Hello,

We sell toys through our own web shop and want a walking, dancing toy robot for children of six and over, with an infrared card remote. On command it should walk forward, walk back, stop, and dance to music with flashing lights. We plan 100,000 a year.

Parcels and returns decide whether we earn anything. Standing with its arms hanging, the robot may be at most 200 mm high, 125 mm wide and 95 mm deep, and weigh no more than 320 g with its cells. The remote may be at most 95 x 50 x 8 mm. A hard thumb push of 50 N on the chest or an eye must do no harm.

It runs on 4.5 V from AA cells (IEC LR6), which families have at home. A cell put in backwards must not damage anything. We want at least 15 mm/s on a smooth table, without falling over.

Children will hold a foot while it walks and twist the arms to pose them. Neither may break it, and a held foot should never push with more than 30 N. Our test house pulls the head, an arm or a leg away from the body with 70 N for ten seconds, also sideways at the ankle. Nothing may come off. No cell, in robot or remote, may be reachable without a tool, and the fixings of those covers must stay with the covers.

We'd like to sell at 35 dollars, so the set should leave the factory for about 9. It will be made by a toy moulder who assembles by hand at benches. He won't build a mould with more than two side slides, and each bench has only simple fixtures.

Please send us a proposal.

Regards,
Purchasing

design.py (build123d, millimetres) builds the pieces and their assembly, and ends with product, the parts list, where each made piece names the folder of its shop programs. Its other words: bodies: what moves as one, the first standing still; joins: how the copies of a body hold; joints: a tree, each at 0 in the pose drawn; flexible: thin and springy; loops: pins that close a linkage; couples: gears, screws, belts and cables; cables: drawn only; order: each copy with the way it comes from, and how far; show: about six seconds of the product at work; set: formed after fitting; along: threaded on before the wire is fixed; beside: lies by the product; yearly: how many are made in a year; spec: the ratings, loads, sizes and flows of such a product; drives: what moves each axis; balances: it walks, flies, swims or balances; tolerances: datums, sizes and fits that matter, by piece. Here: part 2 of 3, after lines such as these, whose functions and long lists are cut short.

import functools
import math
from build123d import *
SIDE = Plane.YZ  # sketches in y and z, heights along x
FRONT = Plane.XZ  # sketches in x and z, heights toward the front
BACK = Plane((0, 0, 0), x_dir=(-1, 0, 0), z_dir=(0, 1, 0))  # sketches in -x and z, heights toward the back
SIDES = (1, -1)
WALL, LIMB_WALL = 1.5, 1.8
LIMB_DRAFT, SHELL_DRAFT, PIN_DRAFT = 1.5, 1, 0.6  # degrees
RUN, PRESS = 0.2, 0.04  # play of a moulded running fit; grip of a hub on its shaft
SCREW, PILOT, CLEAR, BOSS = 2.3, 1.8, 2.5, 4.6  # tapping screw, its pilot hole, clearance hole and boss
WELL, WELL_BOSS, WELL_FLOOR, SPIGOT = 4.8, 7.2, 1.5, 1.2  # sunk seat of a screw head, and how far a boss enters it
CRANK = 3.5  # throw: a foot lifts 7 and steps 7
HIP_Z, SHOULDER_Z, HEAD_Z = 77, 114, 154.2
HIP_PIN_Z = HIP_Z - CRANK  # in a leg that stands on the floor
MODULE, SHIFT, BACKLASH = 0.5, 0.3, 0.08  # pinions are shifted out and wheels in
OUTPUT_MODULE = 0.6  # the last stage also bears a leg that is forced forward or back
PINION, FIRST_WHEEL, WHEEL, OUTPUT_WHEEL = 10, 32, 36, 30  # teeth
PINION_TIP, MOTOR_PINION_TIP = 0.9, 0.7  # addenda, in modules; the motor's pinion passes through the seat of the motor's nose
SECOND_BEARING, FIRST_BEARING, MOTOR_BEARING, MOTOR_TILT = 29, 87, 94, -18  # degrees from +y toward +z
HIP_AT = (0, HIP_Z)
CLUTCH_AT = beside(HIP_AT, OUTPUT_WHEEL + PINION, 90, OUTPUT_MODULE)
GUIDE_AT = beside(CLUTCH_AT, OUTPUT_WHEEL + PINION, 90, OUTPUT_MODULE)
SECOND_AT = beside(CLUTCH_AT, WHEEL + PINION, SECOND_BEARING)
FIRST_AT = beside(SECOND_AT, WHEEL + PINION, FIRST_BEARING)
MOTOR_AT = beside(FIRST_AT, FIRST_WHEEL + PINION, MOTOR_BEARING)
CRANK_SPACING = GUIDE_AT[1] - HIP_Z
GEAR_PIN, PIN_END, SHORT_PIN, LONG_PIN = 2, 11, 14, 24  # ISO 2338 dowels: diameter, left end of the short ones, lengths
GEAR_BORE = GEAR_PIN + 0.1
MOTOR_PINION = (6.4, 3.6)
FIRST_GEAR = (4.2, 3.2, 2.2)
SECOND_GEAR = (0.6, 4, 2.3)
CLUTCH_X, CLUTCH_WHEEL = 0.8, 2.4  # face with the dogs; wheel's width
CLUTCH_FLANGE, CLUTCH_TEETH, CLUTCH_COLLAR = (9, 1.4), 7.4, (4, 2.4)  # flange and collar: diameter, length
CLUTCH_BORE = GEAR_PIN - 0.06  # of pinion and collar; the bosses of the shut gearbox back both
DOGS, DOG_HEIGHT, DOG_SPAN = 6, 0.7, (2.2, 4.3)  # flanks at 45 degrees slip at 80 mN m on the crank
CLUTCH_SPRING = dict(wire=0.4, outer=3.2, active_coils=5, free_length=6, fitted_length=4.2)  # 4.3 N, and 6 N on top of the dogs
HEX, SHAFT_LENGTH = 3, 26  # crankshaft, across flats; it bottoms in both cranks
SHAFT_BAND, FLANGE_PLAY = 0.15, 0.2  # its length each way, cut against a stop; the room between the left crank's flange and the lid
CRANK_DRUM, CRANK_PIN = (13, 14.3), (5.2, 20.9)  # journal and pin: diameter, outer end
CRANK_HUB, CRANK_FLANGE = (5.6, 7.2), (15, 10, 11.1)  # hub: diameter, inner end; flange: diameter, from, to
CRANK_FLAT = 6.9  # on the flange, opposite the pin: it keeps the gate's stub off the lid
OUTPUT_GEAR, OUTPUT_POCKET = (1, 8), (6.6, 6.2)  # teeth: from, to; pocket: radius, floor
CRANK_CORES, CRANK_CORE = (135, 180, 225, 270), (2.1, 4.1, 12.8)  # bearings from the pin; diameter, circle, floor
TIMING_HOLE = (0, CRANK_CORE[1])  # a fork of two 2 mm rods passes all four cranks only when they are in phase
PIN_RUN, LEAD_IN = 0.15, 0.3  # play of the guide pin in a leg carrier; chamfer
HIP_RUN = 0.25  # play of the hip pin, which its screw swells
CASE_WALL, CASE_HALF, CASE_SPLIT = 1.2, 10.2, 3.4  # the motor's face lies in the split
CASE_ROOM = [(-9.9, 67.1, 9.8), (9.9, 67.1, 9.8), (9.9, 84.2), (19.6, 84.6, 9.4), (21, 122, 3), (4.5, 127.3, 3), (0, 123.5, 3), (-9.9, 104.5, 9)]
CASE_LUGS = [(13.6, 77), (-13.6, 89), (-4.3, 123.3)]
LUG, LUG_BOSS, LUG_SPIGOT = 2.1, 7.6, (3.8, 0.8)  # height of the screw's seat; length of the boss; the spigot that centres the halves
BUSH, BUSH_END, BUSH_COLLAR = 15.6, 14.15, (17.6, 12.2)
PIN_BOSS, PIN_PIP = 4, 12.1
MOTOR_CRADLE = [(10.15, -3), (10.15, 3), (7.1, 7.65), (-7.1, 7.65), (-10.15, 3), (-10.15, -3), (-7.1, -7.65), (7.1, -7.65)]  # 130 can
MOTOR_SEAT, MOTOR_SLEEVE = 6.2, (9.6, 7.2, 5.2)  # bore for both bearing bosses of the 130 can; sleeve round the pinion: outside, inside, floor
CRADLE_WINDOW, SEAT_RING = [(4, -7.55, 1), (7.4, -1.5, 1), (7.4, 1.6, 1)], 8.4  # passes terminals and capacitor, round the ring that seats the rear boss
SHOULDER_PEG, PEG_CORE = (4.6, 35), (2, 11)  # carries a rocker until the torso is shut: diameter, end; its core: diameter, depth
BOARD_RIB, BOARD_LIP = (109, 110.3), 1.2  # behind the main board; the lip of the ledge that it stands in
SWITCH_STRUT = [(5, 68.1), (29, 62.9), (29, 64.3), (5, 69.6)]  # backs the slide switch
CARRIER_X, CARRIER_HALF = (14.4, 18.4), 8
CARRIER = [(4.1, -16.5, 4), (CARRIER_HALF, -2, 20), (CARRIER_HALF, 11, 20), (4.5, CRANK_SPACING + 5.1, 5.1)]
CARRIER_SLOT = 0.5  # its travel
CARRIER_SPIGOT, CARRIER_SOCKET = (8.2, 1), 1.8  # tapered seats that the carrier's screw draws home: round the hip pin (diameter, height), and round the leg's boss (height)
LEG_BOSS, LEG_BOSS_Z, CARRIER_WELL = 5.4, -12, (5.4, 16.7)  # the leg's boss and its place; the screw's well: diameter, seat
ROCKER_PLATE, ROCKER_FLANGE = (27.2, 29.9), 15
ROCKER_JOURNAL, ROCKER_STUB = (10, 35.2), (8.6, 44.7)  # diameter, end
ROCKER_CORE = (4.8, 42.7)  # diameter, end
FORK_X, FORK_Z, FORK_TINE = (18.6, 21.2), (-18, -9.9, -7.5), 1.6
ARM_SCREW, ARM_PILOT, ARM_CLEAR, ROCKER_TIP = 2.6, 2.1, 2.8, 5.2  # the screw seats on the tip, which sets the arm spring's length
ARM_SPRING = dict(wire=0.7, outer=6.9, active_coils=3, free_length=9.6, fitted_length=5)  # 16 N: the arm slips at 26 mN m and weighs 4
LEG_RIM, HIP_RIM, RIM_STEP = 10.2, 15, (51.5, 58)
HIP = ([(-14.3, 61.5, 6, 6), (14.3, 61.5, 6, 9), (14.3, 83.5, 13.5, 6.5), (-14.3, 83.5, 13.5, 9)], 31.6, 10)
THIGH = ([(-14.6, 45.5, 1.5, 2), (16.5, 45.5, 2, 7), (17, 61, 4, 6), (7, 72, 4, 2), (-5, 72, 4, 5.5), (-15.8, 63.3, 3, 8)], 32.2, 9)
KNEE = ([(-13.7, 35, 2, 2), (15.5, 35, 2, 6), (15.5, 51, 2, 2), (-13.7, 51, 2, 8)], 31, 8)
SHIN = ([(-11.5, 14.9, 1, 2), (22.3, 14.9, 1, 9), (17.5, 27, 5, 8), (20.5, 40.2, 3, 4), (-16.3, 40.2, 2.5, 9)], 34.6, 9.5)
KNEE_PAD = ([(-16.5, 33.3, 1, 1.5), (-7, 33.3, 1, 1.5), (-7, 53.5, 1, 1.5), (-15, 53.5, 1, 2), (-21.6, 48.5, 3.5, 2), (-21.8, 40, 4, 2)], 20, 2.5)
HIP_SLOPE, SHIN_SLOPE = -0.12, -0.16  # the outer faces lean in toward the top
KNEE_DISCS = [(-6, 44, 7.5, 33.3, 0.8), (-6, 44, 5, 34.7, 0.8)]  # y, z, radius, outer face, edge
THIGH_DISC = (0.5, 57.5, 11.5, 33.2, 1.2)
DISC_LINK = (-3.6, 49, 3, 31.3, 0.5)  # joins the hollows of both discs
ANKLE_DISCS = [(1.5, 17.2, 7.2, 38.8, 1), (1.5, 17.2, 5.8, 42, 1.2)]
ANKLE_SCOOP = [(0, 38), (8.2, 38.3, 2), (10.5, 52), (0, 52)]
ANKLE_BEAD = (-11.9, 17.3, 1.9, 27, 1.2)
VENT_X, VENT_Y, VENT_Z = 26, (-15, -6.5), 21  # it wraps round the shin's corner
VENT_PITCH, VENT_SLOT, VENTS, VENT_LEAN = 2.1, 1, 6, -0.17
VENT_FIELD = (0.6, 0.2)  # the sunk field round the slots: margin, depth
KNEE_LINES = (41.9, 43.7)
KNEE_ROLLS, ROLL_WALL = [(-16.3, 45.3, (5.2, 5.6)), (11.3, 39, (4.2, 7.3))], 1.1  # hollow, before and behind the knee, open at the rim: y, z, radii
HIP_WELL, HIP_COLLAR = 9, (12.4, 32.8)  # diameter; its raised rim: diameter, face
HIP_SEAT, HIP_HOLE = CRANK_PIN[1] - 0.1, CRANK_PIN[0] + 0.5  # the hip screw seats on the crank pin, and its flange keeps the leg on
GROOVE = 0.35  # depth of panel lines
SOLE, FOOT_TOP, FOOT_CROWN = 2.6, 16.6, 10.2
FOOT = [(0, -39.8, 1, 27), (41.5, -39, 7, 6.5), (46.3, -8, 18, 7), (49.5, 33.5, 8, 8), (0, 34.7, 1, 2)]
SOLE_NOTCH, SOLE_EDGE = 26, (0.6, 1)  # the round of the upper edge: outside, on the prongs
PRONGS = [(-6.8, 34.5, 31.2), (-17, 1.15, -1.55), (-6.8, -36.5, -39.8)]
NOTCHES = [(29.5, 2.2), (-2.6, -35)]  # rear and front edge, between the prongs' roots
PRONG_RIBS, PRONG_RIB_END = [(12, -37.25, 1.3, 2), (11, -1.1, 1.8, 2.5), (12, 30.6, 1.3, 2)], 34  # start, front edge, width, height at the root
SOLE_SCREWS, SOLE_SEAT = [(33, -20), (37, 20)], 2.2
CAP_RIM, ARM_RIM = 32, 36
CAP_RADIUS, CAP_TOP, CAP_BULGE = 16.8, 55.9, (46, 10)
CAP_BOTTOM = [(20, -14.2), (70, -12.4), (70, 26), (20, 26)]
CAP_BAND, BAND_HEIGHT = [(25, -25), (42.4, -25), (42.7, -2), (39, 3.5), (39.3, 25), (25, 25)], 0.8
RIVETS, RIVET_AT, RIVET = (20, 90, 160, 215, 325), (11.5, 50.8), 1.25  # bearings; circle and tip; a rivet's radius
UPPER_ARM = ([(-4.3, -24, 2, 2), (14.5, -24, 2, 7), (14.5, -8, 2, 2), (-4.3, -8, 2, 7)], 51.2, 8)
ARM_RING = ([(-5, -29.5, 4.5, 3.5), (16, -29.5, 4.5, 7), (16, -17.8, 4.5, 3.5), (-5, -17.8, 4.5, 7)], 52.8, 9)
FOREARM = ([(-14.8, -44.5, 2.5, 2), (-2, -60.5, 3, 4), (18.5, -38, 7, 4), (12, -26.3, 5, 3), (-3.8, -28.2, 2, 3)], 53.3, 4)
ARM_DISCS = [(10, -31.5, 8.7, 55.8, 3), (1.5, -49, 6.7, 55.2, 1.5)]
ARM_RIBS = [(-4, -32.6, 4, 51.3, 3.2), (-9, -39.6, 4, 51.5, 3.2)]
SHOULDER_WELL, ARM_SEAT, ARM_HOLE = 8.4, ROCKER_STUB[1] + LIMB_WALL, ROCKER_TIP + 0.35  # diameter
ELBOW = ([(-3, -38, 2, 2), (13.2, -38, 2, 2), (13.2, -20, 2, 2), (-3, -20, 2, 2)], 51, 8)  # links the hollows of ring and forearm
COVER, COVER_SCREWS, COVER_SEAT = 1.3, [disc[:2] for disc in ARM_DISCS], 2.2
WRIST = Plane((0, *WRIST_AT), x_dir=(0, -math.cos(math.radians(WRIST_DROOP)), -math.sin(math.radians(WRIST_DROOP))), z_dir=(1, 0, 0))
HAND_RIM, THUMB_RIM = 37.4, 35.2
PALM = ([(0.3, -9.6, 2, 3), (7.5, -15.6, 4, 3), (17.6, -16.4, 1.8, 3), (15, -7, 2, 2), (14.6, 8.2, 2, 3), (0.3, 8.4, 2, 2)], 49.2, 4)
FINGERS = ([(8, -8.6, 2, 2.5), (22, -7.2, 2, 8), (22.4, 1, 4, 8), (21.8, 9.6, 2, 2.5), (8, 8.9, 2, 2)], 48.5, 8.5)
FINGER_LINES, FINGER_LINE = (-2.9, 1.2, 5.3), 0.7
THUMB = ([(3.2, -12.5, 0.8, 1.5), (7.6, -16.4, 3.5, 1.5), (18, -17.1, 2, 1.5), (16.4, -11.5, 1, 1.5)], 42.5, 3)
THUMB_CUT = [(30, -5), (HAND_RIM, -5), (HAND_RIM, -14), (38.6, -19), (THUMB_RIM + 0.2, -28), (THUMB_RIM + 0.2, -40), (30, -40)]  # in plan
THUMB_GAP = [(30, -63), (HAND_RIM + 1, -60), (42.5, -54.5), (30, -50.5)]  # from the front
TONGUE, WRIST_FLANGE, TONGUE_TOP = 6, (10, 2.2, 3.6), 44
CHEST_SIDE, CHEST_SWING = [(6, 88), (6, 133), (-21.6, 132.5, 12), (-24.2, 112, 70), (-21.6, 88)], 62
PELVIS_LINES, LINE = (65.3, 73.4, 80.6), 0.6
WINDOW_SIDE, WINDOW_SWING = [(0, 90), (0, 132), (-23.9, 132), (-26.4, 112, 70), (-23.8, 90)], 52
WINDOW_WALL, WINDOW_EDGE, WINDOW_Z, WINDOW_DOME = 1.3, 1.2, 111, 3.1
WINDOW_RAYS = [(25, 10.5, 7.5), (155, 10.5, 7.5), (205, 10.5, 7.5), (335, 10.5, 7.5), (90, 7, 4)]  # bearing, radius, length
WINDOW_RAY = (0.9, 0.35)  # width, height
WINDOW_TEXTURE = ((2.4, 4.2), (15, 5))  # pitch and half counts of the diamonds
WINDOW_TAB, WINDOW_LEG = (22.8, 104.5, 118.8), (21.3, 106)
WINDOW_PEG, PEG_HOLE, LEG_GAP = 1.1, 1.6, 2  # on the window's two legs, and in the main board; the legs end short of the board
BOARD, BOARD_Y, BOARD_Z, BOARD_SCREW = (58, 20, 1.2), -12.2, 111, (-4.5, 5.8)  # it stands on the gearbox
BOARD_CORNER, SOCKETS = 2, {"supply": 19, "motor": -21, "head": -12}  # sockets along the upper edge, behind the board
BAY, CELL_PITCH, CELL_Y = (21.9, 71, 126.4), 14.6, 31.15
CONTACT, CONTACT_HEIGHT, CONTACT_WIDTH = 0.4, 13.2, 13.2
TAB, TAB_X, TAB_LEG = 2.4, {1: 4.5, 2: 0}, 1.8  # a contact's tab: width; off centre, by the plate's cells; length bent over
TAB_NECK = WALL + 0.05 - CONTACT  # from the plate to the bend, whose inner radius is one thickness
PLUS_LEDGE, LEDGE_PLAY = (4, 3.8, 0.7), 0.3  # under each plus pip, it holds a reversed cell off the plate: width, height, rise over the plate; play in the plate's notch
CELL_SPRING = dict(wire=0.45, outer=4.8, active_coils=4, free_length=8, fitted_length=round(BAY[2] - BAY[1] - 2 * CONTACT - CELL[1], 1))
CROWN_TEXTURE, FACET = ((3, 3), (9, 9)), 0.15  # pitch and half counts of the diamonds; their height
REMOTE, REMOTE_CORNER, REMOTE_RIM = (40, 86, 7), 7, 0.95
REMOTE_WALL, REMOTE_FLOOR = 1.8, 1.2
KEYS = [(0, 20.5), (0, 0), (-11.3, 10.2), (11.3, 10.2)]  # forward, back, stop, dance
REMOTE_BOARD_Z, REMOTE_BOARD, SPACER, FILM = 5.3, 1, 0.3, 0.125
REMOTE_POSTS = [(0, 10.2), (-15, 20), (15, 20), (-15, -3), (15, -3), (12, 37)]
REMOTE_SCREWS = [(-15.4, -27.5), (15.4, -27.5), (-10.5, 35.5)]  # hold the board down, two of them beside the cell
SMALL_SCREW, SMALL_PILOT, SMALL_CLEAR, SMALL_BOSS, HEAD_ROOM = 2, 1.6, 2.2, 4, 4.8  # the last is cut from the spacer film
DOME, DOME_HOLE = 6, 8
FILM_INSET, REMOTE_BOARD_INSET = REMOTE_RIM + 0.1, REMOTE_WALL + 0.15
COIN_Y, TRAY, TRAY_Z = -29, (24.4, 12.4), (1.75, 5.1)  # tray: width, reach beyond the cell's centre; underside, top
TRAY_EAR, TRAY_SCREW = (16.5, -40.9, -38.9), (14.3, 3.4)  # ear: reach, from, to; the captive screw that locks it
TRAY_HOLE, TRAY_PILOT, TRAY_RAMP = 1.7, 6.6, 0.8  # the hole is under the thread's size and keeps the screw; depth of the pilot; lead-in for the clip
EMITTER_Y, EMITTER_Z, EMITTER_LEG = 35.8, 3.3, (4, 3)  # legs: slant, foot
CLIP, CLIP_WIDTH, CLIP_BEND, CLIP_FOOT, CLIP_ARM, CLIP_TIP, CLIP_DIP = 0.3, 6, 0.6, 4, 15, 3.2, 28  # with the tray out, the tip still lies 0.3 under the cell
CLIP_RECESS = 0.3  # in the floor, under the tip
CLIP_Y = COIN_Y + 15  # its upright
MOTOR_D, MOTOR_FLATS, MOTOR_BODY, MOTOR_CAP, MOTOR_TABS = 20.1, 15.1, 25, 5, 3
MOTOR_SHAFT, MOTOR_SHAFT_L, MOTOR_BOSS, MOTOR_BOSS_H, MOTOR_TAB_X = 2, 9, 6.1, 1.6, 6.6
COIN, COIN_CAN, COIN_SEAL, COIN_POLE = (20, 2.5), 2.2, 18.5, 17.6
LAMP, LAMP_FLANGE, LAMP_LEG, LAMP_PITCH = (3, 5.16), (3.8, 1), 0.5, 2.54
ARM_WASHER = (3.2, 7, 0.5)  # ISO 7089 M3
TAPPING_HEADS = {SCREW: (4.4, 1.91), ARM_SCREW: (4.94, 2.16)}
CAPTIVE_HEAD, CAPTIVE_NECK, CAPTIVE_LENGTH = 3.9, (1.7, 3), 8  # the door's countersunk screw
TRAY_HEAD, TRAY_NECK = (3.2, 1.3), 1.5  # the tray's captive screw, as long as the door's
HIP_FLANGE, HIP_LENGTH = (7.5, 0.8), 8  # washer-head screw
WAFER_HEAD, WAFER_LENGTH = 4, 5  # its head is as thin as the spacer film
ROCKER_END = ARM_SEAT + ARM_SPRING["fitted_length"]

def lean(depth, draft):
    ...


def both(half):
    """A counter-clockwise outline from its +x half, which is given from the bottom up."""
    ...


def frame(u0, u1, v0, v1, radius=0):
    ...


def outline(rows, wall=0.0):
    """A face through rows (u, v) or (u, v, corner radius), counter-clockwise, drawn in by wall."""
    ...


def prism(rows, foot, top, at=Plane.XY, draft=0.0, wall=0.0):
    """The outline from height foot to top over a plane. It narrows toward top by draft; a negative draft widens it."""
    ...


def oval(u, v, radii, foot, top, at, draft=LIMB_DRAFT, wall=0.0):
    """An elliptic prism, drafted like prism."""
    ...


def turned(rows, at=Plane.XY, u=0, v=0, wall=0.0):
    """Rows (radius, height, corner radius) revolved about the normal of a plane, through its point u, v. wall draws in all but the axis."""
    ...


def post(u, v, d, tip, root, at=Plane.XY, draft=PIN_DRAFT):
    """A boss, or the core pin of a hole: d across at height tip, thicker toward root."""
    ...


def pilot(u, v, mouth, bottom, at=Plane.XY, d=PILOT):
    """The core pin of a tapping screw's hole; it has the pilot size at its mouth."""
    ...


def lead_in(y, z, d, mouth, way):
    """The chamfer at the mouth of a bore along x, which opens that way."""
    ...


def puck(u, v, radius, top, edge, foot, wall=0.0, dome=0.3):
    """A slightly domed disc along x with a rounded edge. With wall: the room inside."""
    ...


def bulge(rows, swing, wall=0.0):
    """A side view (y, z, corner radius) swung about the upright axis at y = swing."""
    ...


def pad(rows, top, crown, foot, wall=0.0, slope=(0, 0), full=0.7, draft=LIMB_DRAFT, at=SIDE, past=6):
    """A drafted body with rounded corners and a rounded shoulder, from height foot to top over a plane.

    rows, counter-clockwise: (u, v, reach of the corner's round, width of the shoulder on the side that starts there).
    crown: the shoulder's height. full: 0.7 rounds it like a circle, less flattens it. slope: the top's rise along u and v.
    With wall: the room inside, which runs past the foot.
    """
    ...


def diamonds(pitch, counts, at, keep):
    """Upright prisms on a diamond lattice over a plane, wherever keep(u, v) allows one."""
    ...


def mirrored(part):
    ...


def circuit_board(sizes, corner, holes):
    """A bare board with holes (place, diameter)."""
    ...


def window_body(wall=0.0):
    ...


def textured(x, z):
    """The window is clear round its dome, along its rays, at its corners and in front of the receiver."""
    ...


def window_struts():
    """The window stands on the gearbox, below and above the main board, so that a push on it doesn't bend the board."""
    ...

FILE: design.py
@functools.cache
def make_window():
    reach, low, high = WINDOW_TAB
    (x, z), leg_end = WINDOW_LEG, BOARD[2] - BOARD_Y + LEG_GAP
    body, face = window_body(), Plane((0, -20, WINDOW_Z), FRONT.x_dir, FRONT.z_dir)
    behind = bulge(CHEST_SIDE, CHEST_SWING, WALL + 0.05)
    with BuildPart() as window:
        add(body.fillet(WINDOW_EDGE, [e for e in body.edges() if e.bounding_box().max.Y < -19.5 and (abs(e.center().X) > 17 or abs(e.center().Z - WINDOW_Z) > 10)]))
        add(prism(frame(-reach, reach, low, high), 15.1, 30, FRONT) & behind)  # tabs behind the chest
        with BuildSketch(face, mode=Mode.PRIVATE) as rays:
            for bearing, radius, length in WINDOW_RAYS:
                with PolarLocations(radius, 1, bearing):
                    SlotOverall(length, WINDOW_RAY[0])
        add(extrude(rays.sketch, 10, mode=Mode.PRIVATE) & bulge(WINDOW_SIDE, WINDOW_SWING, -WINDOW_RAY[1]))
        add(diamonds(*WINDOW_TEXTURE, face, textured) & bulge(WINDOW_SIDE, WINDOW_SWING, -FACET))
        with Locations((0, WINDOW_SIDE[3][0] + 2.4, WINDOW_Z)):
            Sphere(WINDOW_DOME + 0.6, rotation=(0, 0, 90))
        add([window_body(WINDOW_WALL), bulge(CHEST_SIDE, CHEST_SWING, WALL + WINDOW_WALL) & prism(frame(-30, 30, 90, 130), 14, 30, FRONT)], mode=Mode.SUBTRACT)
        add([post(side * x, z, 2.2, leg_end, 18.6, FRONT) for side in SIDES])
        add([post(side * x, z, WINDOW_PEG, -BOARD_Y, leg_end, FRONT) for side in SIDES])  # they place it on the main board until the torso is shut
        add(window_struts())
    return window.part


BOARD_HOLES = [(BOARD_SCREW, CLEAR), *(((side * WINDOW_LEG[0], WINDOW_LEG[1] - BOARD_Z), PEG_HOLE) for side in SIDES)]


def make_main_board():
    return circuit_board(BOARD, BOARD_CORNER, BOARD_HOLES)


def contact_outline(cells, tab_length, tip_radius=0.6):
    """A plate across one cell or two, with a tab that passes through the bay's floor, and a notch for a ledge under each cell."""
    half, (left, right) = (CONTACT_WIDTH + (cells - 1) * CELL_PITCH) / 2, (TAB_X[cells] - TAB / 2, TAB_X[cells] + TAB / 2)
    tab = [(left, 0, 0.3), (left, -tab_length, tip_radius), (right, -tab_length, tip_radius), (right, 0, 0.3)]
    reach, depth = PLUS_LEDGE[0] / 2 + LEDGE_PLAY, PLUS_LEDGE[1] + LEDGE_PLAY
    middles = [(k - (cells - 1) / 2) * CELL_PITCH for k in range(cells)]
    notches = [[(x - reach, 0, 0.3), (x - reach, depth, 0.3), (x + reach, depth, 0.3), (x + reach, 0, 0.3)] for x in middles]
    edge = [corner for feature in sorted([tab, *notches]) for corner in feature]
    return [(-half, 0, 0.4), *edge, (half, 0, 0.4), (half, CONTACT_HEIGHT, 1), (-half, CONTACT_HEIGHT, 1)]


def contact(cells):
    """As fitted, with its tab bent over behind the floor."""
    left, right, bend = TAB_X[cells] - TAB / 2, TAB_X[cells] + TAB / 2, 2 * CONTACT
    with BuildPart() as plate:
        with BuildSketch():
            add(outline(contact_outline(cells, TAB_NECK, 0)))
        extrude(amount=CONTACT, dir=(0, 0, 1))
        revolve(plate.faces().sort_by(Axis.Y)[0], Axis((0, -TAB_NECK, bend), (-1, 0, 0)), 90)
        add(prism([(left, bend), (right, bend), (right, bend + TAB_LEG, 0.6), (left, bend + TAB_LEG, 0.6)], TAB_NECK + CONTACT, TAB_NECK + bend, FRONT))
    return plate.part


def make_end_contact():
    return contact(1)


def make_bridge_contact():
    return contact(2)


def coil(wire, outer, fitted_length, **_):
    with BuildPart() as spring:
        with BuildSketch():
            Circle(outer / 2)
            Circle(outer / 2 - wire, mode=Mode.SUBTRACT)
        extrude(amount=fitted_length)
    return spring.part


def make_cell_spring():
    return coil(**CELL_SPRING)


def make_clutch_spring():
    return coil(**CLUTCH_SPRING)


def make_arm_spring():
    return coil(**ARM_SPRING)


# ---------------------------------------------------------------- legs

def leg_forms(wall=0.0):
    """Hip, thigh, knee and shin with their discs. With wall: the room inside, open toward the other leg."""
    forms = [pad(*HIP, LEG_RIM, wall, (0, HIP_SLOPE)), pad(*THIGH, LEG_RIM, wall), pad(*KNEE, LEG_RIM, wall), pad(*KNEE_PAD, LEG_RIM, wall), shin(wall)]
    return forms + [puck(*disc, 22, wall) for disc in (KNEE_DISCS[0], THIGH_DISC)]


def shin(wall=0.0):
    return pad(*SHIN, LEG_RIM, wall, (0, SHIN_SLOPE), 0.5)


def foot(wall=0.0):
    """The foot cover, with the scoop round the ankle. With wall: the room under it."""
    cover = pad(FOOT, FOOT_TOP, FOOT_CROWN, SOLE, wall, (-lean(1, LIMB_DRAFT), 0), 0.4, at=Plane.XY)
    return cover - turned(ANKLE_SCOOP, SIDE, *ANKLE_DISCS[0][:2], wall=-wall)


def inboard(shift=0.0):
    """All that lies inboard of the leg's rim."""
    low, high = RIM_STEP
    return prism([(-15, -15), (LEG_RIM + shift, -15), (LEG_RIM + shift, low), (HIP_RIM + shift, high), (HIP_RIM + shift, 100), (-15, 100)], -60, 60, FRONT)


def carrier_notch(grow=0.0):
    """The leg's top bears on its carrier here."""
    return prism(frame(-CARRIER_HALF - 0.1, CARRIER_HALF + 0.1, HIP_PIN_Z + 3, HIP_PIN_Z + 12), HIP_RIM - 1, CARRIER_X[1] + grow, SIDE, PIN_DRAFT, -grow)


def shin_vent():
    """A sunk field with its slots."""
    (front, rear), (margin, depth) = VENT_Y, VENT_FIELD
    low, high = VENT_Z - margin, VENT_Z + (VENTS - 1) * VENT_PITCH + VENT_SLOT + margin
    shift = VENT_LEAN * (high - low)
    field = prism([(front, low), (rear + margin, low), (rear + margin + shift, high), (front + shift, high)], VENT_X - margin, 36, SIDE, -PIN_DRAFT) - shin(depth)
    with BuildPart() as slots:
        for k in range(VENTS):
            shift = VENT_LEAN * k * VENT_PITCH
            add(prism(frame(front + shift, rear + shift, VENT_Z + k * VENT_PITCH, VENT_Z + k * VENT_PITCH + VENT_SLOT), VENT_X, 36, SIDE, -PIN_DRAFT))
        add(shin(GROOVE + depth), mode=Mode.SUBTRACT)
    return field, slots.part


def knee_rolls():
    """Their walls run from the rim to the leg's outer wall."""
    _, thigh, *lower = leg_forms(LIMB_WALL / 2)
    inside = thigh.fuse(*lower)
    return [(oval(*roll, LEG_RIM - 1, 35, SIDE, -PIN_DRAFT) - oval(*roll, LEG_RIM - 2, 36, SIDE, PIN_DRAFT, ROLL_WALL)) & inside for roll in KNEE_ROLLS]


@functools.cache
def make_left_leg():
    seat, boss_z = CARRIER_X[1], HIP_PIN_Z + LEG_BOSS_Z
    field, slots = shin_vent()
    front = KNEE[0][0][0]
    lines = [prism(frame(front - 2, front + lean(KNEE_PAD[1] - LEG_RIM, LIMB_DRAFT) + GROOVE, z - LINE / 2, z + LINE / 2), KNEE_PAD[1] - 1, 36, SIDE, -PIN_DRAFT) for z in KNEE_LINES]
    hip, thigh, knee, knee_pad, lower, knee_disc, thigh_disc = leg_forms()
    with BuildPart() as leg:
        add([hip, thigh, knee - lines, knee_pad, lower - field - slots, knee_disc - lines, thigh_disc])
        add([foot(), puck(*ANKLE_BEAD, LEG_RIM - 1), puck(*KNEE_DISCS[1], 30), *(puck(*disc, 30) for disc in ANKLE_DISCS)])
        add(puck(0, HIP_PIN_Z, HIP_COLLAR[0] / 2, HIP_COLLAR[1], 0.5, 24, dome=0))
        y, z = ANKLE_DISCS[1][:2]
        ankle_room = puck(*ANKLE_DISCS[1], 30, LIMB_WALL) & prism(frame(y - 9, y + 9, z - 0.4, z + 9), 20, 45, SIDE, SHELL_DRAFT)
        add([*leg_forms(LIMB_WALL), ankle_room, puck(*DISC_LINK, 22)], mode=Mode.SUBTRACT)
        add(foot(LIMB_WALL), mode=Mode.SUBTRACT)
        add(knee_rolls())
        # the hip's tube and the boss for the carrier's screw, with a web between them; bosses for the sole
        add(post(0, HIP_PIN_Z, HIP_WELL + 2.8, seat, 32, SIDE, 2) & pad(*HIP, LEG_RIM, LIMB_WALL / 2, (0, HIP_SLOPE)))
        add(post(0, boss_z, LEG_BOSS, seat, THIGH[1] - 0.4, SIDE))
        add(prism(frame(-0.55, 0.55, boss_z, HIP_PIN_Z - HIP_WELL / 2), seat + CARRIER_SOCKET + 0.3, THIGH[1] - 0.5, SIDE, -PIN_DRAFT))
        add([post(x, y, BOSS, SOLE_SEAT + 1.3, 20) & foot(LIMB_WALL / 2) for x, y in SOLE_SCREWS])
        add([post(0, HIP_PIN_Z, CARRIER_SPIGOT[0] + 0.05, seat + CARRIER_SPIGOT[1], seat - 1, SIDE, 5), pilot(0, boss_z, seat, THIGH[1] - 2, SIDE, ARM_PILOT)], mode=Mode.SUBTRACT)
        add([post(0, HIP_PIN_Z, HIP_WELL, HIP_SEAT, 45, SIDE, 2), post(0, HIP_PIN_Z, HIP_HOLE, seat, HIP_SEAT + 1, SIDE, 0)], mode=Mode.SUBTRACT)
        add([pilot(x, y, SOLE_SEAT + 1.3, 11.5) for x, y in SOLE_SCREWS], mode=Mode.SUBTRACT)
        add([inboard(), carrier_notch()], mode=Mode.SUBTRACT)
    return leg.part


@functools.cache
def make_right_leg():
    return mirrored(make_left_leg())


@functools.cache
def make_left_sole():
    outside, on_prongs = SOLE_EDGE
    heel, middle, toe = ([(x, rear, 1.2, on_prongs), (x, front, 1.2, on_prongs)] for x, rear, front in PRONGS)
    rear_notch, front_notch = ([(SOLE_NOTCH, y, 2, on_prongs) for y in edges] for edges in NOTCHES)
    rows = [(*FOOT[1][:3], outside), (*FOOT[2][:3], outside), (*FOOT[3][:3], on_prongs), *heel, *rear_notch, *middle, *front_notch, *toe]
    with BuildPart() as sole:
        add(pad(rows, SOLE, on_prongs, 0, at=Plane.XY))
        for start, y, width, height in PRONG_RIBS:
            ramp = prism([(start, 1), (PRONG_RIB_END, 1), (PRONG_RIB_END, SOLE), (SOLE_NOTCH, SOLE + height), (start, SOLE)], -50, 50, FRONT)
            add(ramp & prism(frame(0, 40, y, y + width), SOLE - on_prongs, 6, draft=LIMB_DRAFT))
        add([post(x, y, WELL_BOSS + 0.4, SOLE_SEAT + 2.3, SOLE - 1, draft=3) for x, y in SOLE_SCREWS])
        for x, y in SOLE_SCREWS:
            add([post(x, y, WELL, SOLE_SEAT, -1, draft=2), post(x, y, CLEAR, 0, 6, draft=0), post(x, y, BOSS + 0.2, SOLE_SEAT + 1.3, 6, draft=3)], mode=Mode.SUBTRACT)
    return sole.part


@functools.cache
def make_right_sole():
    return mirrored(make_left_sole())


def carrier_bores(grow=0.0):
    """The hip pin's bore and the guide pin's slot. They taper as the pins do."""
    (pin, tip), inner = CRANK_PIN, CARRIER_X[0]
    half, reach = (pin + PIN_RUN) / 2, (pin + PIN_RUN + CARRIER_SLOT) / 2
    slot = prism(frame(-half, half, CRANK_SPACING - reach, CRANK_SPACING + reach, half - 0.2), tip, inner - 1, SIDE, -PIN_DRAFT, -grow)
    return [post(0, 0, pin + HIP_RUN + 2 * grow, tip, inner - 1, SIDE), slot]


@functools.cache
def make_carrier():
    """Screwed into the leg, it hangs on the hip crank's pin; its slot rides on the guide crank's pin and keeps the leg upright."""
    inner, outer = CARRIER_X
    (spigot, height), (well, seat) = CARRIER_SPIGOT, CARRIER_WELL
    with BuildPart() as carrier:
        add(prism(both(CARRIER), inner, outer, SIDE, PIN_DRAFT))
        add([post(0, 0, spigot, outer + height, outer, SIDE, 5), post(0, LEG_BOSS_Z, spigot, outer + CARRIER_SOCKET, outer, SIDE, 2)])
        add(carrier_bores(), mode=Mode.SUBTRACT)
        add(lead_in(0, 0, CRANK_PIN[0] + HIP_RUN + 0.1, inner, -1), mode=Mode.SUBTRACT)
        add([post(0, LEG_BOSS_Z, well, seat, inner - 1, SIDE), post(0, LEG_BOSS_Z, ARM_CLEAR, inner, outer + 1, SIDE, 0),
             post(0, LEG_BOSS_Z, LEG_BOSS + 0.05, outer, outer + 3, SIDE, 3)], mode=Mode.SUBTRACT)
    return carrier.part


# ---------------------------------------------------------------- arms

def dome(wall=0.0):
    """The shoulder cap, before its underside is cut."""
    radius, top, foot = CAP_RADIUS - wall, CAP_TOP - wall, CAP_RIM - 6 * (wall > 0)
    rim = (foot, radius + lean(CAP_RIM - foot, LIMB_DRAFT))
    curve = Edge.make_bezier(rim, (CAP_BULGE[0] - wall / 2, radius - 0.5), (top, CAP_BULGE[1] - wall / 2), (top, 0))
    section = Face(Wire([curve, Edge.make_line((top, 0), (foot, 0)), Edge.make_line((foot, 0), rim)]))
    return Solid.revolve(section.rotate(Axis.X, -90), 360, Axis.X)


def lower_arm_forms(wall=0.0):
    """Upper arm, ring and forearm with its discs and ribs. With wall: the room inside."""
    pads = [pad(*form, ARM_RIM, wall) for form in (UPPER_ARM, ARM_RING, FOREARM, *([ELBOW] if wall else []))]
    discs = [puck(y, z, *disc, ARM_RIM, wall, 0.8).rotate(Axis((0, y, z), (1, 0, 0)), 180) for y, z, *disc in ARM_DISCS]
    return [*pads, *discs, *(puck(*rib, ARM_RIM, wall, 0) for rib in ARM_RIBS)]


def arm_forms(wall=0.0):
    return [dome(wall) & prism(CAP_BOTTOM, -30, 30, FRONT, wall=wall), *lower_arm_forms(wall)]


def wrist_notch(grow=0.0):
    return prism(frame(-3.4, 2, -TONGUE / 2 - 0.15, TONGUE / 2 + 0.15), ARM_RIM - 1, TONGUE_TOP + 0.1 + grow, WRIST, PIN_DRAFT, -grow)


def shoulder_well():
    return post(0, 0, SHOULDER_WELL, ARM_SEAT, 70, SIDE, 2)


@functools.cache
def make_left_arm():
    stub, stub_end = ROCKER_STUB
    seat = ARM_RIM + COVER_SEAT + COVER
    with BuildPart() as arm:
        add(arm_forms())
        add(dome(-BAND_HEIGHT) & prism(CAP_BAND, -30, 30, FRONT) & prism(CAP_BOTTOM, -30, 30, FRONT, wall=-0.3))
        add([puck(0, RIVET_AT[0], RIVET, RIVET_AT[1], RIVET - 0.2, RIVET_AT[1] - 3.5, dome=0).rotate(Axis.X, bearing - 90) for bearing in RIVETS])
        add(arm_forms(LIMB_WALL), mode=Mode.SUBTRACT)
        # the tube that sits on the rocker's stub, and bosses for the inner shell
        add([post(0, 0, stub + 2.9, ROCKER_JOURNAL[1] + 0.3, stub_end + 0.5, SIDE), post(0, 0, SHOULDER_WELL + 3.6, stub_end, 60, SIDE, 2) & dome(LIMB_WALL / 2)])
        add([post(y, z, BOSS, seat, top - 1.2, SIDE) for y, z, _, top, _ in ARM_DISCS])
        add([shoulder_well(), post(0, 0, stub + RUN, stub_end, CAP_RIM, SIDE), post(0, 0, ARM_HOLE, stub_end - 1, stub_end + 3, SIDE, 0)], mode=Mode.SUBTRACT)
        add([wrist_notch(), *(pilot(y, z, seat, FOREARM[1] - 1, SIDE) for y, z in COVER_SCREWS)], mode=Mode.SUBTRACT)
    return arm.part


@functools.cache
def make_right_arm():
    return mirrored(make_left_arm())


@functools.cache
def make_left_arm_cover():
    """The inner arm shell: it lies flush in the outer one and traps the wrist."""
    seat = ARM_RIM + COVER_SEAT
    with BuildPart() as cover:
        add(lower_arm_forms(LIMB_WALL + 0.15))
        add(prism(frame(-30, 30, -70, CAP_BOTTOM[0][1] + 1.5), ARM_RIM, ARM_RIM + COVER, SIDE), mode=Mode.INTERSECT)
        add([post(y, z, WELL_BOSS, seat + COVER, ARM_RIM + 0.5, SIDE, 2) for y, z in COVER_SCREWS])
        add([cut for y, z in COVER_SCREWS for cut in (post(y, z, WELL, seat, ARM_RIM - 1, SIDE, 2), post(y, z, CLEAR, seat - 1, seat + 2, SIDE, 0))], mode=Mode.SUBTRACT)
    return cover.part


@functools.cache
def make_right_arm_cover():
    return mirrored(make_left_arm_cover())


def hand_forms(wall=0.0):
    return [pad(*form, THUMB_RIM, wall, at=WRIST) for form in (PALM, FINGERS)]


def hand_rim(shift=0.0):
    """All that lies inboard of the hand's rim: only the thumb reaches further in, and a gap parts it from the fingers."""
    web = THUMB_GAP[2][1]
    cuts = [prism(frame(-60, 30, -100, web), 20, HAND_RIM, SIDE), prism(frame(THUMB_CUT[1][1] - 1, 30, web - 1, -20), 20, HAND_RIM, SIDE),
            prism(THUMB_CUT, web - 1, -20), prism(THUMB_GAP, 22, 40, FRONT)]
    return [cut.moved(Location((shift, 0, 0))) for cut in cuts]


@functools.cache
def make_left_hand():
    width, near, far = WRIST_FLANGE
    palm, fingers = hand_forms()
    with BuildPart() as lines:
        add([prism(frame(16, 25, v - FINGER_LINE / 2, v + FINGER_LINE / 2), 34, 52, WRIST, -PIN_DRAFT) for v in FINGER_LINES])
        add(hand_forms(GROOVE + 0.1)[1], mode=Mode.SUBTRACT)
    with BuildPart() as hand:
        add([palm, fingers - lines.part, pad(*THUMB, THUMB_RIM, at=WRIST)])
        add([prism(frame(-far + 0.5, 1.2, -TONGUE / 2, TONGUE / 2), HAND_RIM - 1, TONGUE_TOP, WRIST, PIN_DRAFT),  # wrist
             prism(frame(-far, -near, -width / 2, width / 2), HAND_RIM - 1, TONGUE_TOP, WRIST, PIN_DRAFT)])
        add(hand_forms(LIMB_WALL), mode=Mode.SUBTRACT)
        add(prism(frame(1.4 - far, 0.7, 1.5 - TONGUE / 2, TONGUE / 2 - 1.5), HAND_RIM - 2, TONGUE_TOP - 1.5, WRIST, PIN_DRAFT), mode=Mode.SUBTRACT)
        for cut in hand_rim():
            add(cut, mode=Mode.SUBTRACT)
    return hand.part


@functools.cache
def make_right_hand():
    return mirrored(make_left_hand())


@functools.cache
def make_rocker():
    """Turns in the torso's side. Its fork follows the guide crank's pin, and its stub carries the arm."""
    inner, outer = ROCKER_PLATE
    journal, journal_end = ROCKER_JOURNAL
    stub, stub_end = ROCKER_STUB
    (tines, back), (low, knee, high) = FORK_X, FORK_Z
    gap = (CRANK_PIN[0] + RUN + 0.05) / 2
    half = gap + FORK_TINE
    with BuildPart() as rocker:
        add(turned([(0, inner), (ROCKER_FLANGE / 2, inner), (ROCKER_FLANGE / 2, outer - 0.7), (journal / 2 + 1, outer), (journal / 2, outer),
                    (journal / 2 - lean(journal_end - outer, PIN_DRAFT), journal_end), (stub / 2 + lean(stub_end - journal_end, PIN_DRAFT), journal_end),
                    (stub / 2, stub_end - 0.3), (stub / 2 - 0.3, stub_end), (0, stub_end)], SIDE))
        add(post(0, 0, ROCKER_TIP, ROCKER_END, stub_end, SIDE))
        add(prism(frame(-half, half, knee, 0), inner, outer, SIDE))
        neck = [SIDE.offset(x) * outline(frame(less - half, half - less, knee - less, high - less)) for x, less in ((inner, 0), (back, lean(inner - back, SHELL_DRAFT)))]
        loft(neck)
        add([prism(frame(side * gap, side * (half - 0.1), low, high - 0.1), tines, back, SIDE) for side in SIDES])
        add([post(0, 0, ROCKER_CORE[0], ROCKER_CORE[1], inner - 1, SIDE), pilot(0, 0, ROCKER_END, ROCKER_CORE[1] - 0.5, SIDE, ARM_PILOT)], mode=Mode.SUBTRACT)
    return rocker.part


# ---------------------------------------------------------------- drive

def tip_radius(teeth, module=MODULE):
    return module * (teeth / 2 + 1 - SHIFT)


def toothed(teeth, module, addendum):
    """An involute gear's outline, 20 degrees, with a tooth on +x."""
    pitch, shift = module * teeth / 2, SHIFT if teeth == PINION else -SHIFT
    base, root = pitch * math.cos(math.radians(20)), pitch + module * (shift - 1.25)
    tip = pitch + module * (shift + addendum) if teeth == PINION else tip_radius(teeth, module)
    involute = lambda r: math.sqrt((r / base) ** 2 - 1) - math.acos(base / r)
    half = lambda r: (module * (math.pi / 2 + 2 * shift * math.tan(math.radians(20))) - BACKLASH / 2) / (2 * pitch) + involute(pitch) - involute(max(r, base))
    edges = []
    for k in range(teeth):
        point = lambda r, way, tooth=k: Vector(r, 0).rotate(Axis.Z, 360 * tooth / teeth + way * math.degrees(half(r)))
        for way in SIDES:
            edges += [Edge.make_line(point(root, way), point(base, way)), Edge.make_three_point_arc(*(point(r, way) for r in (base, 0.55 * base + 0.45 * tip, tip)))]
        edges += [Edge.make_line(point(tip, -1), point(tip, 1)), Edge.make_line(point(root, 1), point(root, -1, k + 1))]
    return Face(Wire(edges))


def gear(layers, bore, module=MODULE, addendum=PINION_TIP):
    """Toothed layers (teeth, from, to) on a round bore."""
    with BuildPart() as part:
        for teeth, low, high in layers:
            with BuildSketch(Plane.XY.offset(low)):
                add(toothed(teeth, module, addendum))
            extrude(amount=high - low, dir=(0, 0, 1))
        if bore:
            Cylinder(bore / 2, 40, mode=Mode.SUBTRACT)
    return part.part


def compound_gear(teeth, sizes):
    _, pinion, wheel = sizes
    return gear([(PINION, 0, pinion), (teeth, pinion, pinion + wheel)], GEAR_BORE)


def make_motor_pinion():
    return gear([(PINION, 0, MOTOR_PINION[1])], MOTOR_SHAFT - PRESS, addendum=MOTOR_PINION_TIP)


def make_first_gear():
    return compound_gear(FIRST_WHEEL, FIRST_GEAR)


def make_second_gear():
    return compound_gear(WHEEL, SECOND_GEAR)


def dogs(play=0.0):
    """Radial ridges on z = 0 with flanks at 45 degrees."""
    near, far = DOG_SPAN
    ridge = [(-DOG_HEIGHT - 0.35, -0.2), (DOG_HEIGHT + 0.35, -0.2), (0.15, DOG_HEIGHT), (-0.15, DOG_HEIGHT)]
    return [prism(ridge, near - 5 * play, far + 5 * play, SIDE, wall=-play).rotate(Axis.Z, 360 * k / DOGS) for k in range(DOGS)]

def make_clutch_wheel():
    with BuildPart() as wheel:
        add(gear([(WHEEL, 0, CLUTCH_WHEEL)], GEAR_BORE))
        add(dogs(0.02), mode=Mode.SUBTRACT)
    return wheel.part


def make_clutch_pinion():
    flange, thick = CLUTCH_FLANGE
    with BuildPart() as pinion:
        add(gear([(PINION, -thick - CLUTCH_TEETH, -thick)], 0, OUTPUT_MODULE))
        add([post(0, 0, flange, -thick, 0, draft=0), *dogs()])
        Cylinder(CLUTCH_BORE / 2, 40, mode=Mode.SUBTRACT)
    return pinion.part


def make_clutch_collar():
    return washer(CLUTCH_BORE, *CLUTCH_COLLAR)


def hexagon(flats):
    """With a flat toward +x."""
    return [tuple(Vector(flats / math.sqrt(3), 0).rotate(Axis.Z, 30 + 60 * k))[:2] for k in range(6)]


def journal(d, end, root, u=0):
    """A drafted journal along z, with a lead-in at its end."""
    return turned([(0, root), (d / 2 + lean(end - root, PIN_DRAFT), root), (d / 2, end - LEAD_IN), (d / 2 - LEAD_IN, end), (0, end)], u=u)


def crank_forms(root):
    """The drum that runs in the gearbox's wall, and the pin on its face."""
    return [journal(*CRANK_DRUM, root), journal(*CRANK_PIN, CRANK_DRUM[1], CRANK)]


def timing_hole(grow=0.0):
    return post(*TIMING_HOLE, CRANK_CORE[0] + 2 * grow, CRANK_DRUM[1] + grow, 0)


def crank_holes(pilot_floor):
    """The hexagon, the timing hole, the cores in the drum, and the pilot for the hip screw."""
    d, circle, floor = CRANK_CORE
    cores = [post(circle, 0, d, floor, 0).rotate(Axis.Z, bearing) for bearing in CRANK_CORES]
    return [prism(hexagon(HEX - PRESS), 0, SHAFT_LENGTH / 2), timing_hole(), *cores, pilot(CRANK, 0, CRANK_PIN[1], pilot_floor, d=ARM_PILOT)]


def make_output_gear():
    """The wheel with the right crank, along z from the robot's middle; its pin is on +x."""
    (near, far), (radius, floor) = OUTPUT_GEAR, OUTPUT_POCKET
    with BuildPart() as wheel:
        add(gear([(OUTPUT_WHEEL, near, far)], 0, OUTPUT_MODULE))
        add(post(0, 0, 2 * radius, floor, 0), mode=Mode.SUBTRACT)
        add(crank_forms(far))
        add(crank_holes(far), mode=Mode.SUBTRACT)
    return wheel.part


def make_crankshaft():
    with BuildPart() as shaft:
        with BuildSketch():
            add(outline(hexagon(HEX)))
        extrude(amount=SHAFT_LENGTH / 2, both=True)
    return shaft.part


def make_crank():
    """The left crank, along z from the robot's middle, with its pin on +x."""
    (hub, hub_end), (flange, near, far) = CRANK_HUB, CRANK_FLANGE
    with BuildPart() as crank:
        with BuildSketch(Plane.XY.offset(near)):
            Circle(flange / 2)
            with Locations((-CRANK_FLAT, 0)):
                Rectangle(flange, flange, align=(Align.MAX, Align.CENTER), mode=Mode.SUBTRACT)
        extrude(amount=far - near)
        add([post(0, 0, hub, hub_end, near), *crank_forms(far)])
        add(crank_holes(CRANK_PIN[1] - HIP_LENGTH - 1), mode=Mode.SUBTRACT)
    return crank.part


MOTOR_PLANE = SIDE.shift_origin((0, *MOTOR_AT)).rotated((MOTOR_TILT, 0, 0))
CLUTCH_SEAT = CLUTCH_X + CLUTCH_WHEEL
COLLAR_X = CLUTCH_SEAT + CLUTCH_SPRING["fitted_length"]
PIN_SEATS = {  # where the gears' bosses end in the right and in the left half
    FIRST_AT: (FIRST_GEAR[0] - 0.2, sum(FIRST_GEAR) + 0.1),
    SECOND_AT: (SECOND_GEAR[0] - 0.2, sum(SECOND_GEAR) + 0.2),
    CLUTCH_AT: (CLUTCH_X - CLUTCH_FLANGE[1] - CLUTCH_TEETH - 0.1, COLLAR_X + CLUTCH_COLLAR[1] + 0.1),
}


def case_forms(side, wall=0.0):
    """A gearbox half's outside, or with wall its room. The right half has the motor's cradle."""
    grow, split = wall - CASE_WALL, CASE_SPLIT + side * -0.5 * bool(wall)
    forms = [prism(CASE_ROOM, split, side * (CASE_HALF - grow), SIDE, PIN_DRAFT, grow)]
    if side < 0:
        end = CASE_SPLIT - MOTOR_BODY + grow
        forms.append(prism(MOTOR_CRADLE, end, CASE_SPLIT + 2 if wall else -CASE_HALF, MOTOR_PLANE, -0.5, grow))
    return forms


def board_rests(side):
    """The ledge that the main board stands in, and the rib behind it."""
    low, front, lip, wall = BOARD_Z - BOARD[1] / 2, BOARD_Y - BOARD[2] - 0.05, BOARD_LIP, CASE_ROOM[0][0] + 4
    ledge = [(front - lip, low - lip), (wall, low - lip), (wall, low + lip), (BOARD_Y, low + lip), (BOARD_Y, low), (front, low), (front - 0.2, low + lip), (front - lip, low + lip)]
    return [prism(rows, CASE_SPLIT, side * CASE_HALF, SIDE, 0.5) for rows in (ledge, frame(BOARD_Y, wall, *BOARD_RIB))]


def case_bores(side, grow=0.0):
    """The bearings of both crank drums and of the clutch's pin."""
    drums = [post(*at, CRANK_DRUM[0] + RUN + 2 * grow, side * CRANK_DRUM[1], side * 7, SIDE) for at in (HIP_AT, GUIDE_AT)]
    return [*drums, post(*CLUTCH_AT, GEAR_BORE + 2 * grow, side * (PIN_PIP + 0.1), side * 7, SIDE, 0)]


def case_half(side):
    """What both halves have."""
    wall, (collar, collar_end), (peg, peg_end) = side * (CASE_HALF + CASE_WALL - 0.5), BUSH_COLLAR, SHOULDER_PEG
    with BuildPart() as case:
        add([*case_forms(side), *board_rests(side)])
        add([post(*at, BOSS + 1.2, CASE_SPLIT + (LUG if side > 0 else -LUG_BOSS), CASE_SPLIT, SIDE) for at in CASE_LUGS])
        add([post(*at, BUSH, side * BUSH_END, wall, SIDE, 0) for at in (HIP_AT, GUIDE_AT)])
        add([post(*at, collar, side * collar_end, wall, SIDE) for at in ((HIP_AT, GUIDE_AT) if side > 0 else (HIP_AT,))])
        add([post(*at, PIN_BOSS, side * PIN_PIP, wall, SIDE) for at in PIN_SEATS])
        add(post(0, SHOULDER_Z, peg, side * peg_end, wall, SIDE))
        if side < 0:
            add(post(BOARD_SCREW[0], BOARD_Z + BOARD_SCREW[1], BOSS, -BOARD_Y, 0, FRONT))
            add(prism(SWITCH_STRUT, CASE_SPLIT, -CASE_SPLIT, SIDE, PIN_DRAFT))
        add(case_forms(side, CASE_WALL)[0], mode=Mode.SUBTRACT)
        add([post(*at, PIN_BOSS, ends[side > 0], wall, SIDE) for at, ends in PIN_SEATS.items()])
        if side < 0:  # the output gears run against these
            add([post(*at, BUSH, -OUTPUT_GEAR[1] - 0.1, wall, SIDE) for at in (HIP_AT, GUIDE_AT)])
        add(case_bores(side), mode=Mode.SUBTRACT)
        add([post(*at, GEAR_PIN + 0.05, PIN_END + side * 0.1 - (side < 0) * SHORT_PIN, PIN_SEATS[at][side > 0] - side, SIDE, 0) for at in (FIRST_AT, SECOND_AT)], mode=Mode.SUBTRACT)
        add([lead_in(*at, GEAR_BORE, ends[side > 0], -side) for at, ends in PIN_SEATS.items()], mode=Mode.SUBTRACT)
        add(post(0, SHOULDER_Z, PEG_CORE[0], side * (peg_end - PEG_CORE[1]), side * (peg_end + 1), SIDE), mode=Mode.SUBTRACT)
    return case.part


def pinion_room(grow=0.0):
    _, inside, floor = MOTOR_SLEEVE
    return post(*MOTOR_AT, inside + 2 * grow, floor - grow, CASE_HALF + 3, SIDE)


def first_gear_room():
    return post(*FIRST_AT, 2 * tip_radius(FIRST_WHEEL) + 0.7, CASE_HALF + 1, 0, SIDE)


@functools.cache
def make_gearbox_left():
    """The lid. A sleeve, open toward the first gear, seats the motor's nose and bears on its face."""
    flange, _, shoulder = CRANK_FLANGE
    spigot, height = LUG_SPIGOT
    with BuildPart() as case:
        add(case_half(1))
        add(post(*MOTOR_AT, MOTOR_SLEEVE[0], CASE_SPLIT, CASE_HALF + 0.5, SIDE) - first_gear_room())
        add([pinion_room(), post(*MOTOR_AT, MOTOR_SEAT, 0, CASE_HALF, SIDE, 0), lead_in(*MOTOR_AT, MOTOR_SEAT, CASE_SPLIT, -1)], mode=Mode.SUBTRACT)
        add([post(*at, flange + 0.4, shoulder + FLANGE_PLAY, CASE_HALF - 1, SIDE) for at in (HIP_AT, GUIDE_AT)], mode=Mode.SUBTRACT)
        add([cut for at in CASE_LUGS for cut in (post(*at, CLEAR, 0, 8, SIDE, 0), post(*at, spigot + 0.05, CASE_SPLIT + height + 0.05, 0, SIDE, 5))], mode=Mode.SUBTRACT)
        add(post(0, SHOULDER_Z, PEG_CORE[0], CASE_HALF + PEG_CORE[1], CASE_HALF - 1, SIDE), mode=Mode.SUBTRACT)
    return case.part


def board_pilot():
    return pilot(BOARD_SCREW[0], BOARD_Z + BOARD_SCREW[1], -BOARD_Y, -BOARD_Y - 5.4, FRONT)


@functools.cache
def make_gearbox_right():
    """The cradle's floor seats the motor's rear bearing and lets its terminals through, with the capacitor already on them."""
    floor, (spigot, height) = CASE_SPLIT - MOTOR_BODY, LUG_SPIGOT
    with BuildPart() as case:
        add(case_half(-1))
        add([post(*at, spigot, CASE_SPLIT + height, CASE_SPLIT, SIDE, 5) for at in CASE_LUGS])
        add([post(*at, GEAR_PIN, PIN_END - SHORT_PIN - 1.5, -PIN_PIP - 1, SIDE) for at in (FIRST_AT, SECOND_AT)], mode=Mode.SUBTRACT)  # the tall bosses are cored
        add(case_forms(-1, CASE_WALL)[1], mode=Mode.SUBTRACT)
        add([post(*MOTOR_AT, MOTOR_SEAT, floor - 2, floor + 1, SIDE, 0), lead_in(*MOTOR_AT, MOTOR_SEAT, floor, 1)], mode=Mode.SUBTRACT)
        add(prism(both(CRADLE_WINDOW), floor - 2, floor + 1, MOTOR_PLANE) - post(*MOTOR_AT, SEAT_RING, floor - 3, floor + 2, SIDE, 0), mode=Mode.SUBTRACT)
        add([board_pilot(), *(pilot(*at, CASE_SPLIT + height, CASE_SPLIT - LUG_BOSS + 1, SIDE) for at in CASE_LUGS)], mode=Mode.SUBTRACT)
    return case.part


# ---------------------------------------------------------------- remote

def card(inset):
    """The remote's outline, drawn in."""
    width, length, _ = REMOTE
    return frame(inset - width / 2, width / 2 - inset, inset - length / 2, length / 2 - inset, REMOTE_CORNER - inset)


def tray_slot():
    """The tray's slot, with the pocket for its ear and the pilot for its screw."""
    (low, high), end, half = TRAY_Z, REMOTE[1] / 2, TRAY[0] / 2 + 0.1
    reach, _, seat = TRAY_EAR
    slot = prism(frame(-half, reach + 0.1, low - 0.1, high + 0.1), -seat, end + 15, FRONT, -PIN_DRAFT)
    return slot + pilot(*TRAY_SCREW, -seat, -seat - TRAY_PILOT, FRONT, SMALL_PILOT)


def emitter_hole():
    return post(0, EMITTER_Z, LAMP[0] + 0.1, REMOTE[1] / 2 - REMOTE_WALL - 0.5, REMOTE[1] / 2 + 15, BACK, 0)


@functools.cache
def make_remote_case():
    height, end = REMOTE[2], REMOTE[1] / 2
    half, reach = TRAY[0] / 2 + 0.1, COIN_Y + TRAY[1] + 0.1
    with BuildPart() as case:
        add(prism(card(0), height, 0, draft=SHELL_DRAFT))
        fillet(case.edges().group_by(Axis.Z)[0], 1)
        add(prism(card(REMOTE_RIM), REMOTE_BOARD_Z + REMOTE_BOARD, height + 1), mode=Mode.SUBTRACT)
        add(prism(card(REMOTE_WALL), height, REMOTE_FLOOR, draft=PIN_DRAFT), mode=Mode.SUBTRACT)
        # posts under the board and the clip's foot; rails, runners and stops for the tray
        add([post(x, y, 2, REMOTE_BOARD_Z, 0.5) for x, y in REMOTE_POSTS])
        add(post(0, CLIP_Y + (CLIP_FOOT + CLIP_BEND) / 2, 2, REMOTE_BOARD_Z - CLIP, 0.5))
        for side in SIDES:
            add(prism(frame(side * (half + 0.05), side * (half + 1), 8 - end, reach + 1), REMOTE_BOARD_Z, 0.5, draft=-PIN_DRAFT))
            add(prism(frame(side * (half - 4), side * (half + 0.5), reach + 0.05, reach + 0.98), REMOTE_BOARD_Z, 0.5, draft=-PIN_DRAFT))
            add(prism(frame(side * 5, side * 6, 3 - end, reach), 0.5, TRAY_Z[0] - 0.1))
        # bosses for the tray's screw and the board's three, and a recess under the clip's tip
        seat, wall = TRAY_EAR[2], REMOTE[0] / 2 - REMOTE_WALL / 2
        add(prism(frame(half + 0.1, TRAY_SCREW[0] + SMALL_BOSS / 2, seat - 0.5, seat + TRAY_PILOT + 1), REMOTE_BOARD_Z, 0.5, draft=-PIN_DRAFT))
        for x, y in REMOTE_SCREWS:
            beside_cell = frame(math.copysign(half + 0.5, x), math.copysign(wall, x), y - SMALL_BOSS / 2, y + SMALL_BOSS / 2)
            add(prism(beside_cell, REMOTE_BOARD_Z, 0.5, draft=-PIN_DRAFT) if y < 0 else post(x, y, SMALL_BOSS, REMOTE_BOARD_Z, 0.5))
            add(pilot(x, y, REMOTE_BOARD_Z, REMOTE_BOARD_Z + REMOTE_BOARD - WAFER_LENGTH - 0.5, d=SMALL_PILOT), mode=Mode.SUBTRACT)
        add(prism(frame(-CLIP_WIDTH / 2 - 0.5, CLIP_WIDTH / 2 + 0.5, COIN_Y - CLIP_TIP - 1, COIN_Y - 1, 0.5), REMOTE_FLOOR - CLIP_RECESS, 2), mode=Mode.SUBTRACT)
        add([tray_slot(), emitter_hole()], mode=Mode.SUBTRACT)
    return case.part


def clip_channel():
    """Under the tray. Its roof ramps up at the tray's nose, which leads the clip in."""
    start, nose, roof = COIN_Y - 5, COIN_Y + TRAY[1], REMOTE_BOARD_Z - COIN[1] + 0.3
    rows = [(start, 0), (nose + 1, 0), (nose + 1, roof + TRAY_RAMP), (nose, roof + TRAY_RAMP), (nose - 2 * TRAY_RAMP, roof), (start, roof)]
    return prism(rows, -CLIP_WIDTH / 2 - 0.5, CLIP_WIDTH / 2 + 0.5, SIDE)


def ear_hole():
    return post(*TRAY_SCREW, TRAY_HOLE, -TRAY_EAR[2] - 1, REMOTE[1] / 2 + 15, FRONT, 0)


@functools.cache
def make_tray():
    """Carries the coin cell. It lies flush and has no grip: only its captive screw, as it is undone, draws it out."""
    (width, reach), (low, high), (ear, ear_front, ear_rear) = TRAY, TRAY_Z, TRAY_EAR
    half, face = width / 2, -REMOTE[1] / 2 + 0.1
    with BuildPart() as tray:
        with BuildSketch(Plane.XY.offset(low)):
            add(outline([(-half, face), (half, face), (half, ear_front), (ear, ear_front), (ear, ear_rear), (half, ear_rear), (half, COIN_Y + reach, 1.5), (-half, COIN_Y + reach, 1.5)]))
        extrude(amount=high - low, dir=(0, 0, 1))
        add(post(0, COIN_Y, COIN[0] + 0.3, REMOTE_BOARD_Z - COIN[1], high + 1), mode=Mode.SUBTRACT)
        add([clip_channel(), ear_hole()], mode=Mode.SUBTRACT)
    return tray.part


def flat_card(rows, thick, holes=()):
    with BuildPart() as sheet:
        with BuildSketch():
            add(outline(rows))
            for at, d in holes:
                with Locations(at):
                    Circle(d / 2, mode=Mode.SUBTRACT)
        extrude(amount=thick, dir=(0, 0, 1))
    return sheet.part


REMOTE_BOARD_HOLES = [((-x, y), SMALL_CLEAR) for x, y in REMOTE_SCREWS]  # it lies face down
SPACER_HOLES = [*((at, DOME_HOLE) for at in KEYS), (REMOTE_SCREWS[2], HEAD_ROOM)]


def make_remote_board():
    return flat_card(card(REMOTE_BOARD_INSET), REMOTE_BOARD, REMOTE_BOARD_HOLES)


def spacer_outline():
    """Notched for the heads of the two screws beside the cell."""
    _, low, high, _ = card(FILM_INSET)
    (x, y), half = REMOTE_SCREWS[1], HEAD_ROOM / 2
    return both([low, (low[0], y - half, 0.5), (x - half, y - half, 1.5), (x - half, y + half, 1.5), (low[0], y + half, 0.5), high])


def make_spacer_film():
    return flat_card(spacer_outline(), SPACER, SPACER_HOLES)


def make_key_film():
    return flat_card(card(FILM_INSET), FILM)


def make_cell_clip():
    """Its foot is soldered to the board at z = 0; its arm presses the coin cell against the board."""
    middle, drop = CLIP_BEND + CLIP / 2, -COIN[1] - CLIP / 2
    tip = Vector(-CLIP_ARM, drop) + Vector(CLIP_TIP, 0).rotate(Axis.Z, 180 + CLIP_DIP)
    with BuildPart() as clip:
        with BuildSketch(SIDE):
            with BuildLine():
                FilletPolyline((CLIP_FOOT, -CLIP / 2), (0, -CLIP / 2), (0, drop), (-CLIP_ARM, drop), tip, radius=middle)
            trace(line_width=CLIP)
        extrude(amount=CLIP_WIDTH / 2, both=True)
    return clip.part


# ---------------------------------------------------------------- bought parts

def screw(rows, d, top, recess):
    with BuildPart() as part:
        add(turned(rows))
        with BuildSketch(Plane.XY.offset(top)):  # cross recess
            with PolarLocations(0, 2, 0, 180):
                Rectangle(d, 0.2 * d)
        extrude(amount=-recess, mode=Mode.SUBTRACT)
    return part.part


def screw_point(d, length):
    return [(0, -length), (0.11 * d, -length), (d / 2, 0.8 * d - length)]


def tapping_screw(d, length):
    head, height = TAPPING_HEADS[d]
    return screw([*screw_point(d, length), (d / 2, 0), (head / 2, 0), (head / 2, 0.58 * height), (0.33 * head, height), (0, height)], d, height, height / 2)


def make_door_screw():
    """Its neck turns freely in the door, which its thread can't leave."""
    (neck, shoulder), head = CAPTIVE_NECK, CAPTIVE_HEAD / 2
    return screw([*screw_point(SCREW, CAPTIVE_LENGTH), (SCREW / 2, -shoulder), (neck / 2, -shoulder), (neck / 2, neck / 2 - head), (head, 0), (0, 0)], SCREW - 0.3, 0, 0.7)


def make_tray_screw():
    """Captive in the tray's ear, as the door's screw is in the door."""
    (head, height), neck, shoulder = TRAY_HEAD, TRAY_NECK / 2, CAPTIVE_NECK[1]
    shank = [*screw_point(SMALL_SCREW, CAPTIVE_LENGTH), (SMALL_SCREW / 2, -shoulder), (neck, -shoulder), (neck, 0)]
    return screw([*shank, (head / 2, 0), (head / 2, height, 0.5), (0, height)], SMALL_SCREW, height, 0.8)


def make_wafer_screw():
    return screw([*screw_point(SMALL_SCREW, WAFER_LENGTH), (SMALL_SCREW / 2, 0), (WAFER_HEAD / 2, 0), (WAFER_HEAD / 2, SPACER), (0, SPACER)], SMALL_SCREW - 0.4, SPACER, 0.8)


def make_hip_screw():
    (flange, thick), (head, height) = HIP_FLANGE, TAPPING_HEADS[ARM_SCREW]
    shank = [*screw_point(ARM_SCREW, HIP_LENGTH), (ARM_SCREW / 2, 0)]
    return screw([*shank, (flange / 2, 0), (flange / 2, thick), (head / 2, thick), (head / 2, height, 0.9), (0, height)], ARM_SCREW, height, height / 2)


def make_short_screw():
    return tapping_screw(SCREW, 6)


def make_long_screw():
    return tapping_screw(SCREW, 8)


def make_shoulder_screw():
    return tapping_screw(ARM_SCREW, 8)


def washer(bore, outer, thick):
    return coil((outer - bore) / 2, outer, thick)


def make_arm_washer():
    return washer(*ARM_WASHER)


def dowel(length):
    with BuildPart() as pin:
        Cylinder(GEAR_PIN / 2, length, align=(Align.CENTER, Align.CENTER, Align.MIN))
        chamfer(pin.edges().filter_by(GeomType.CIRCLE), 0.2)
    return pin.part


def make_gear_pin():
    return dowel(SHORT_PIN)
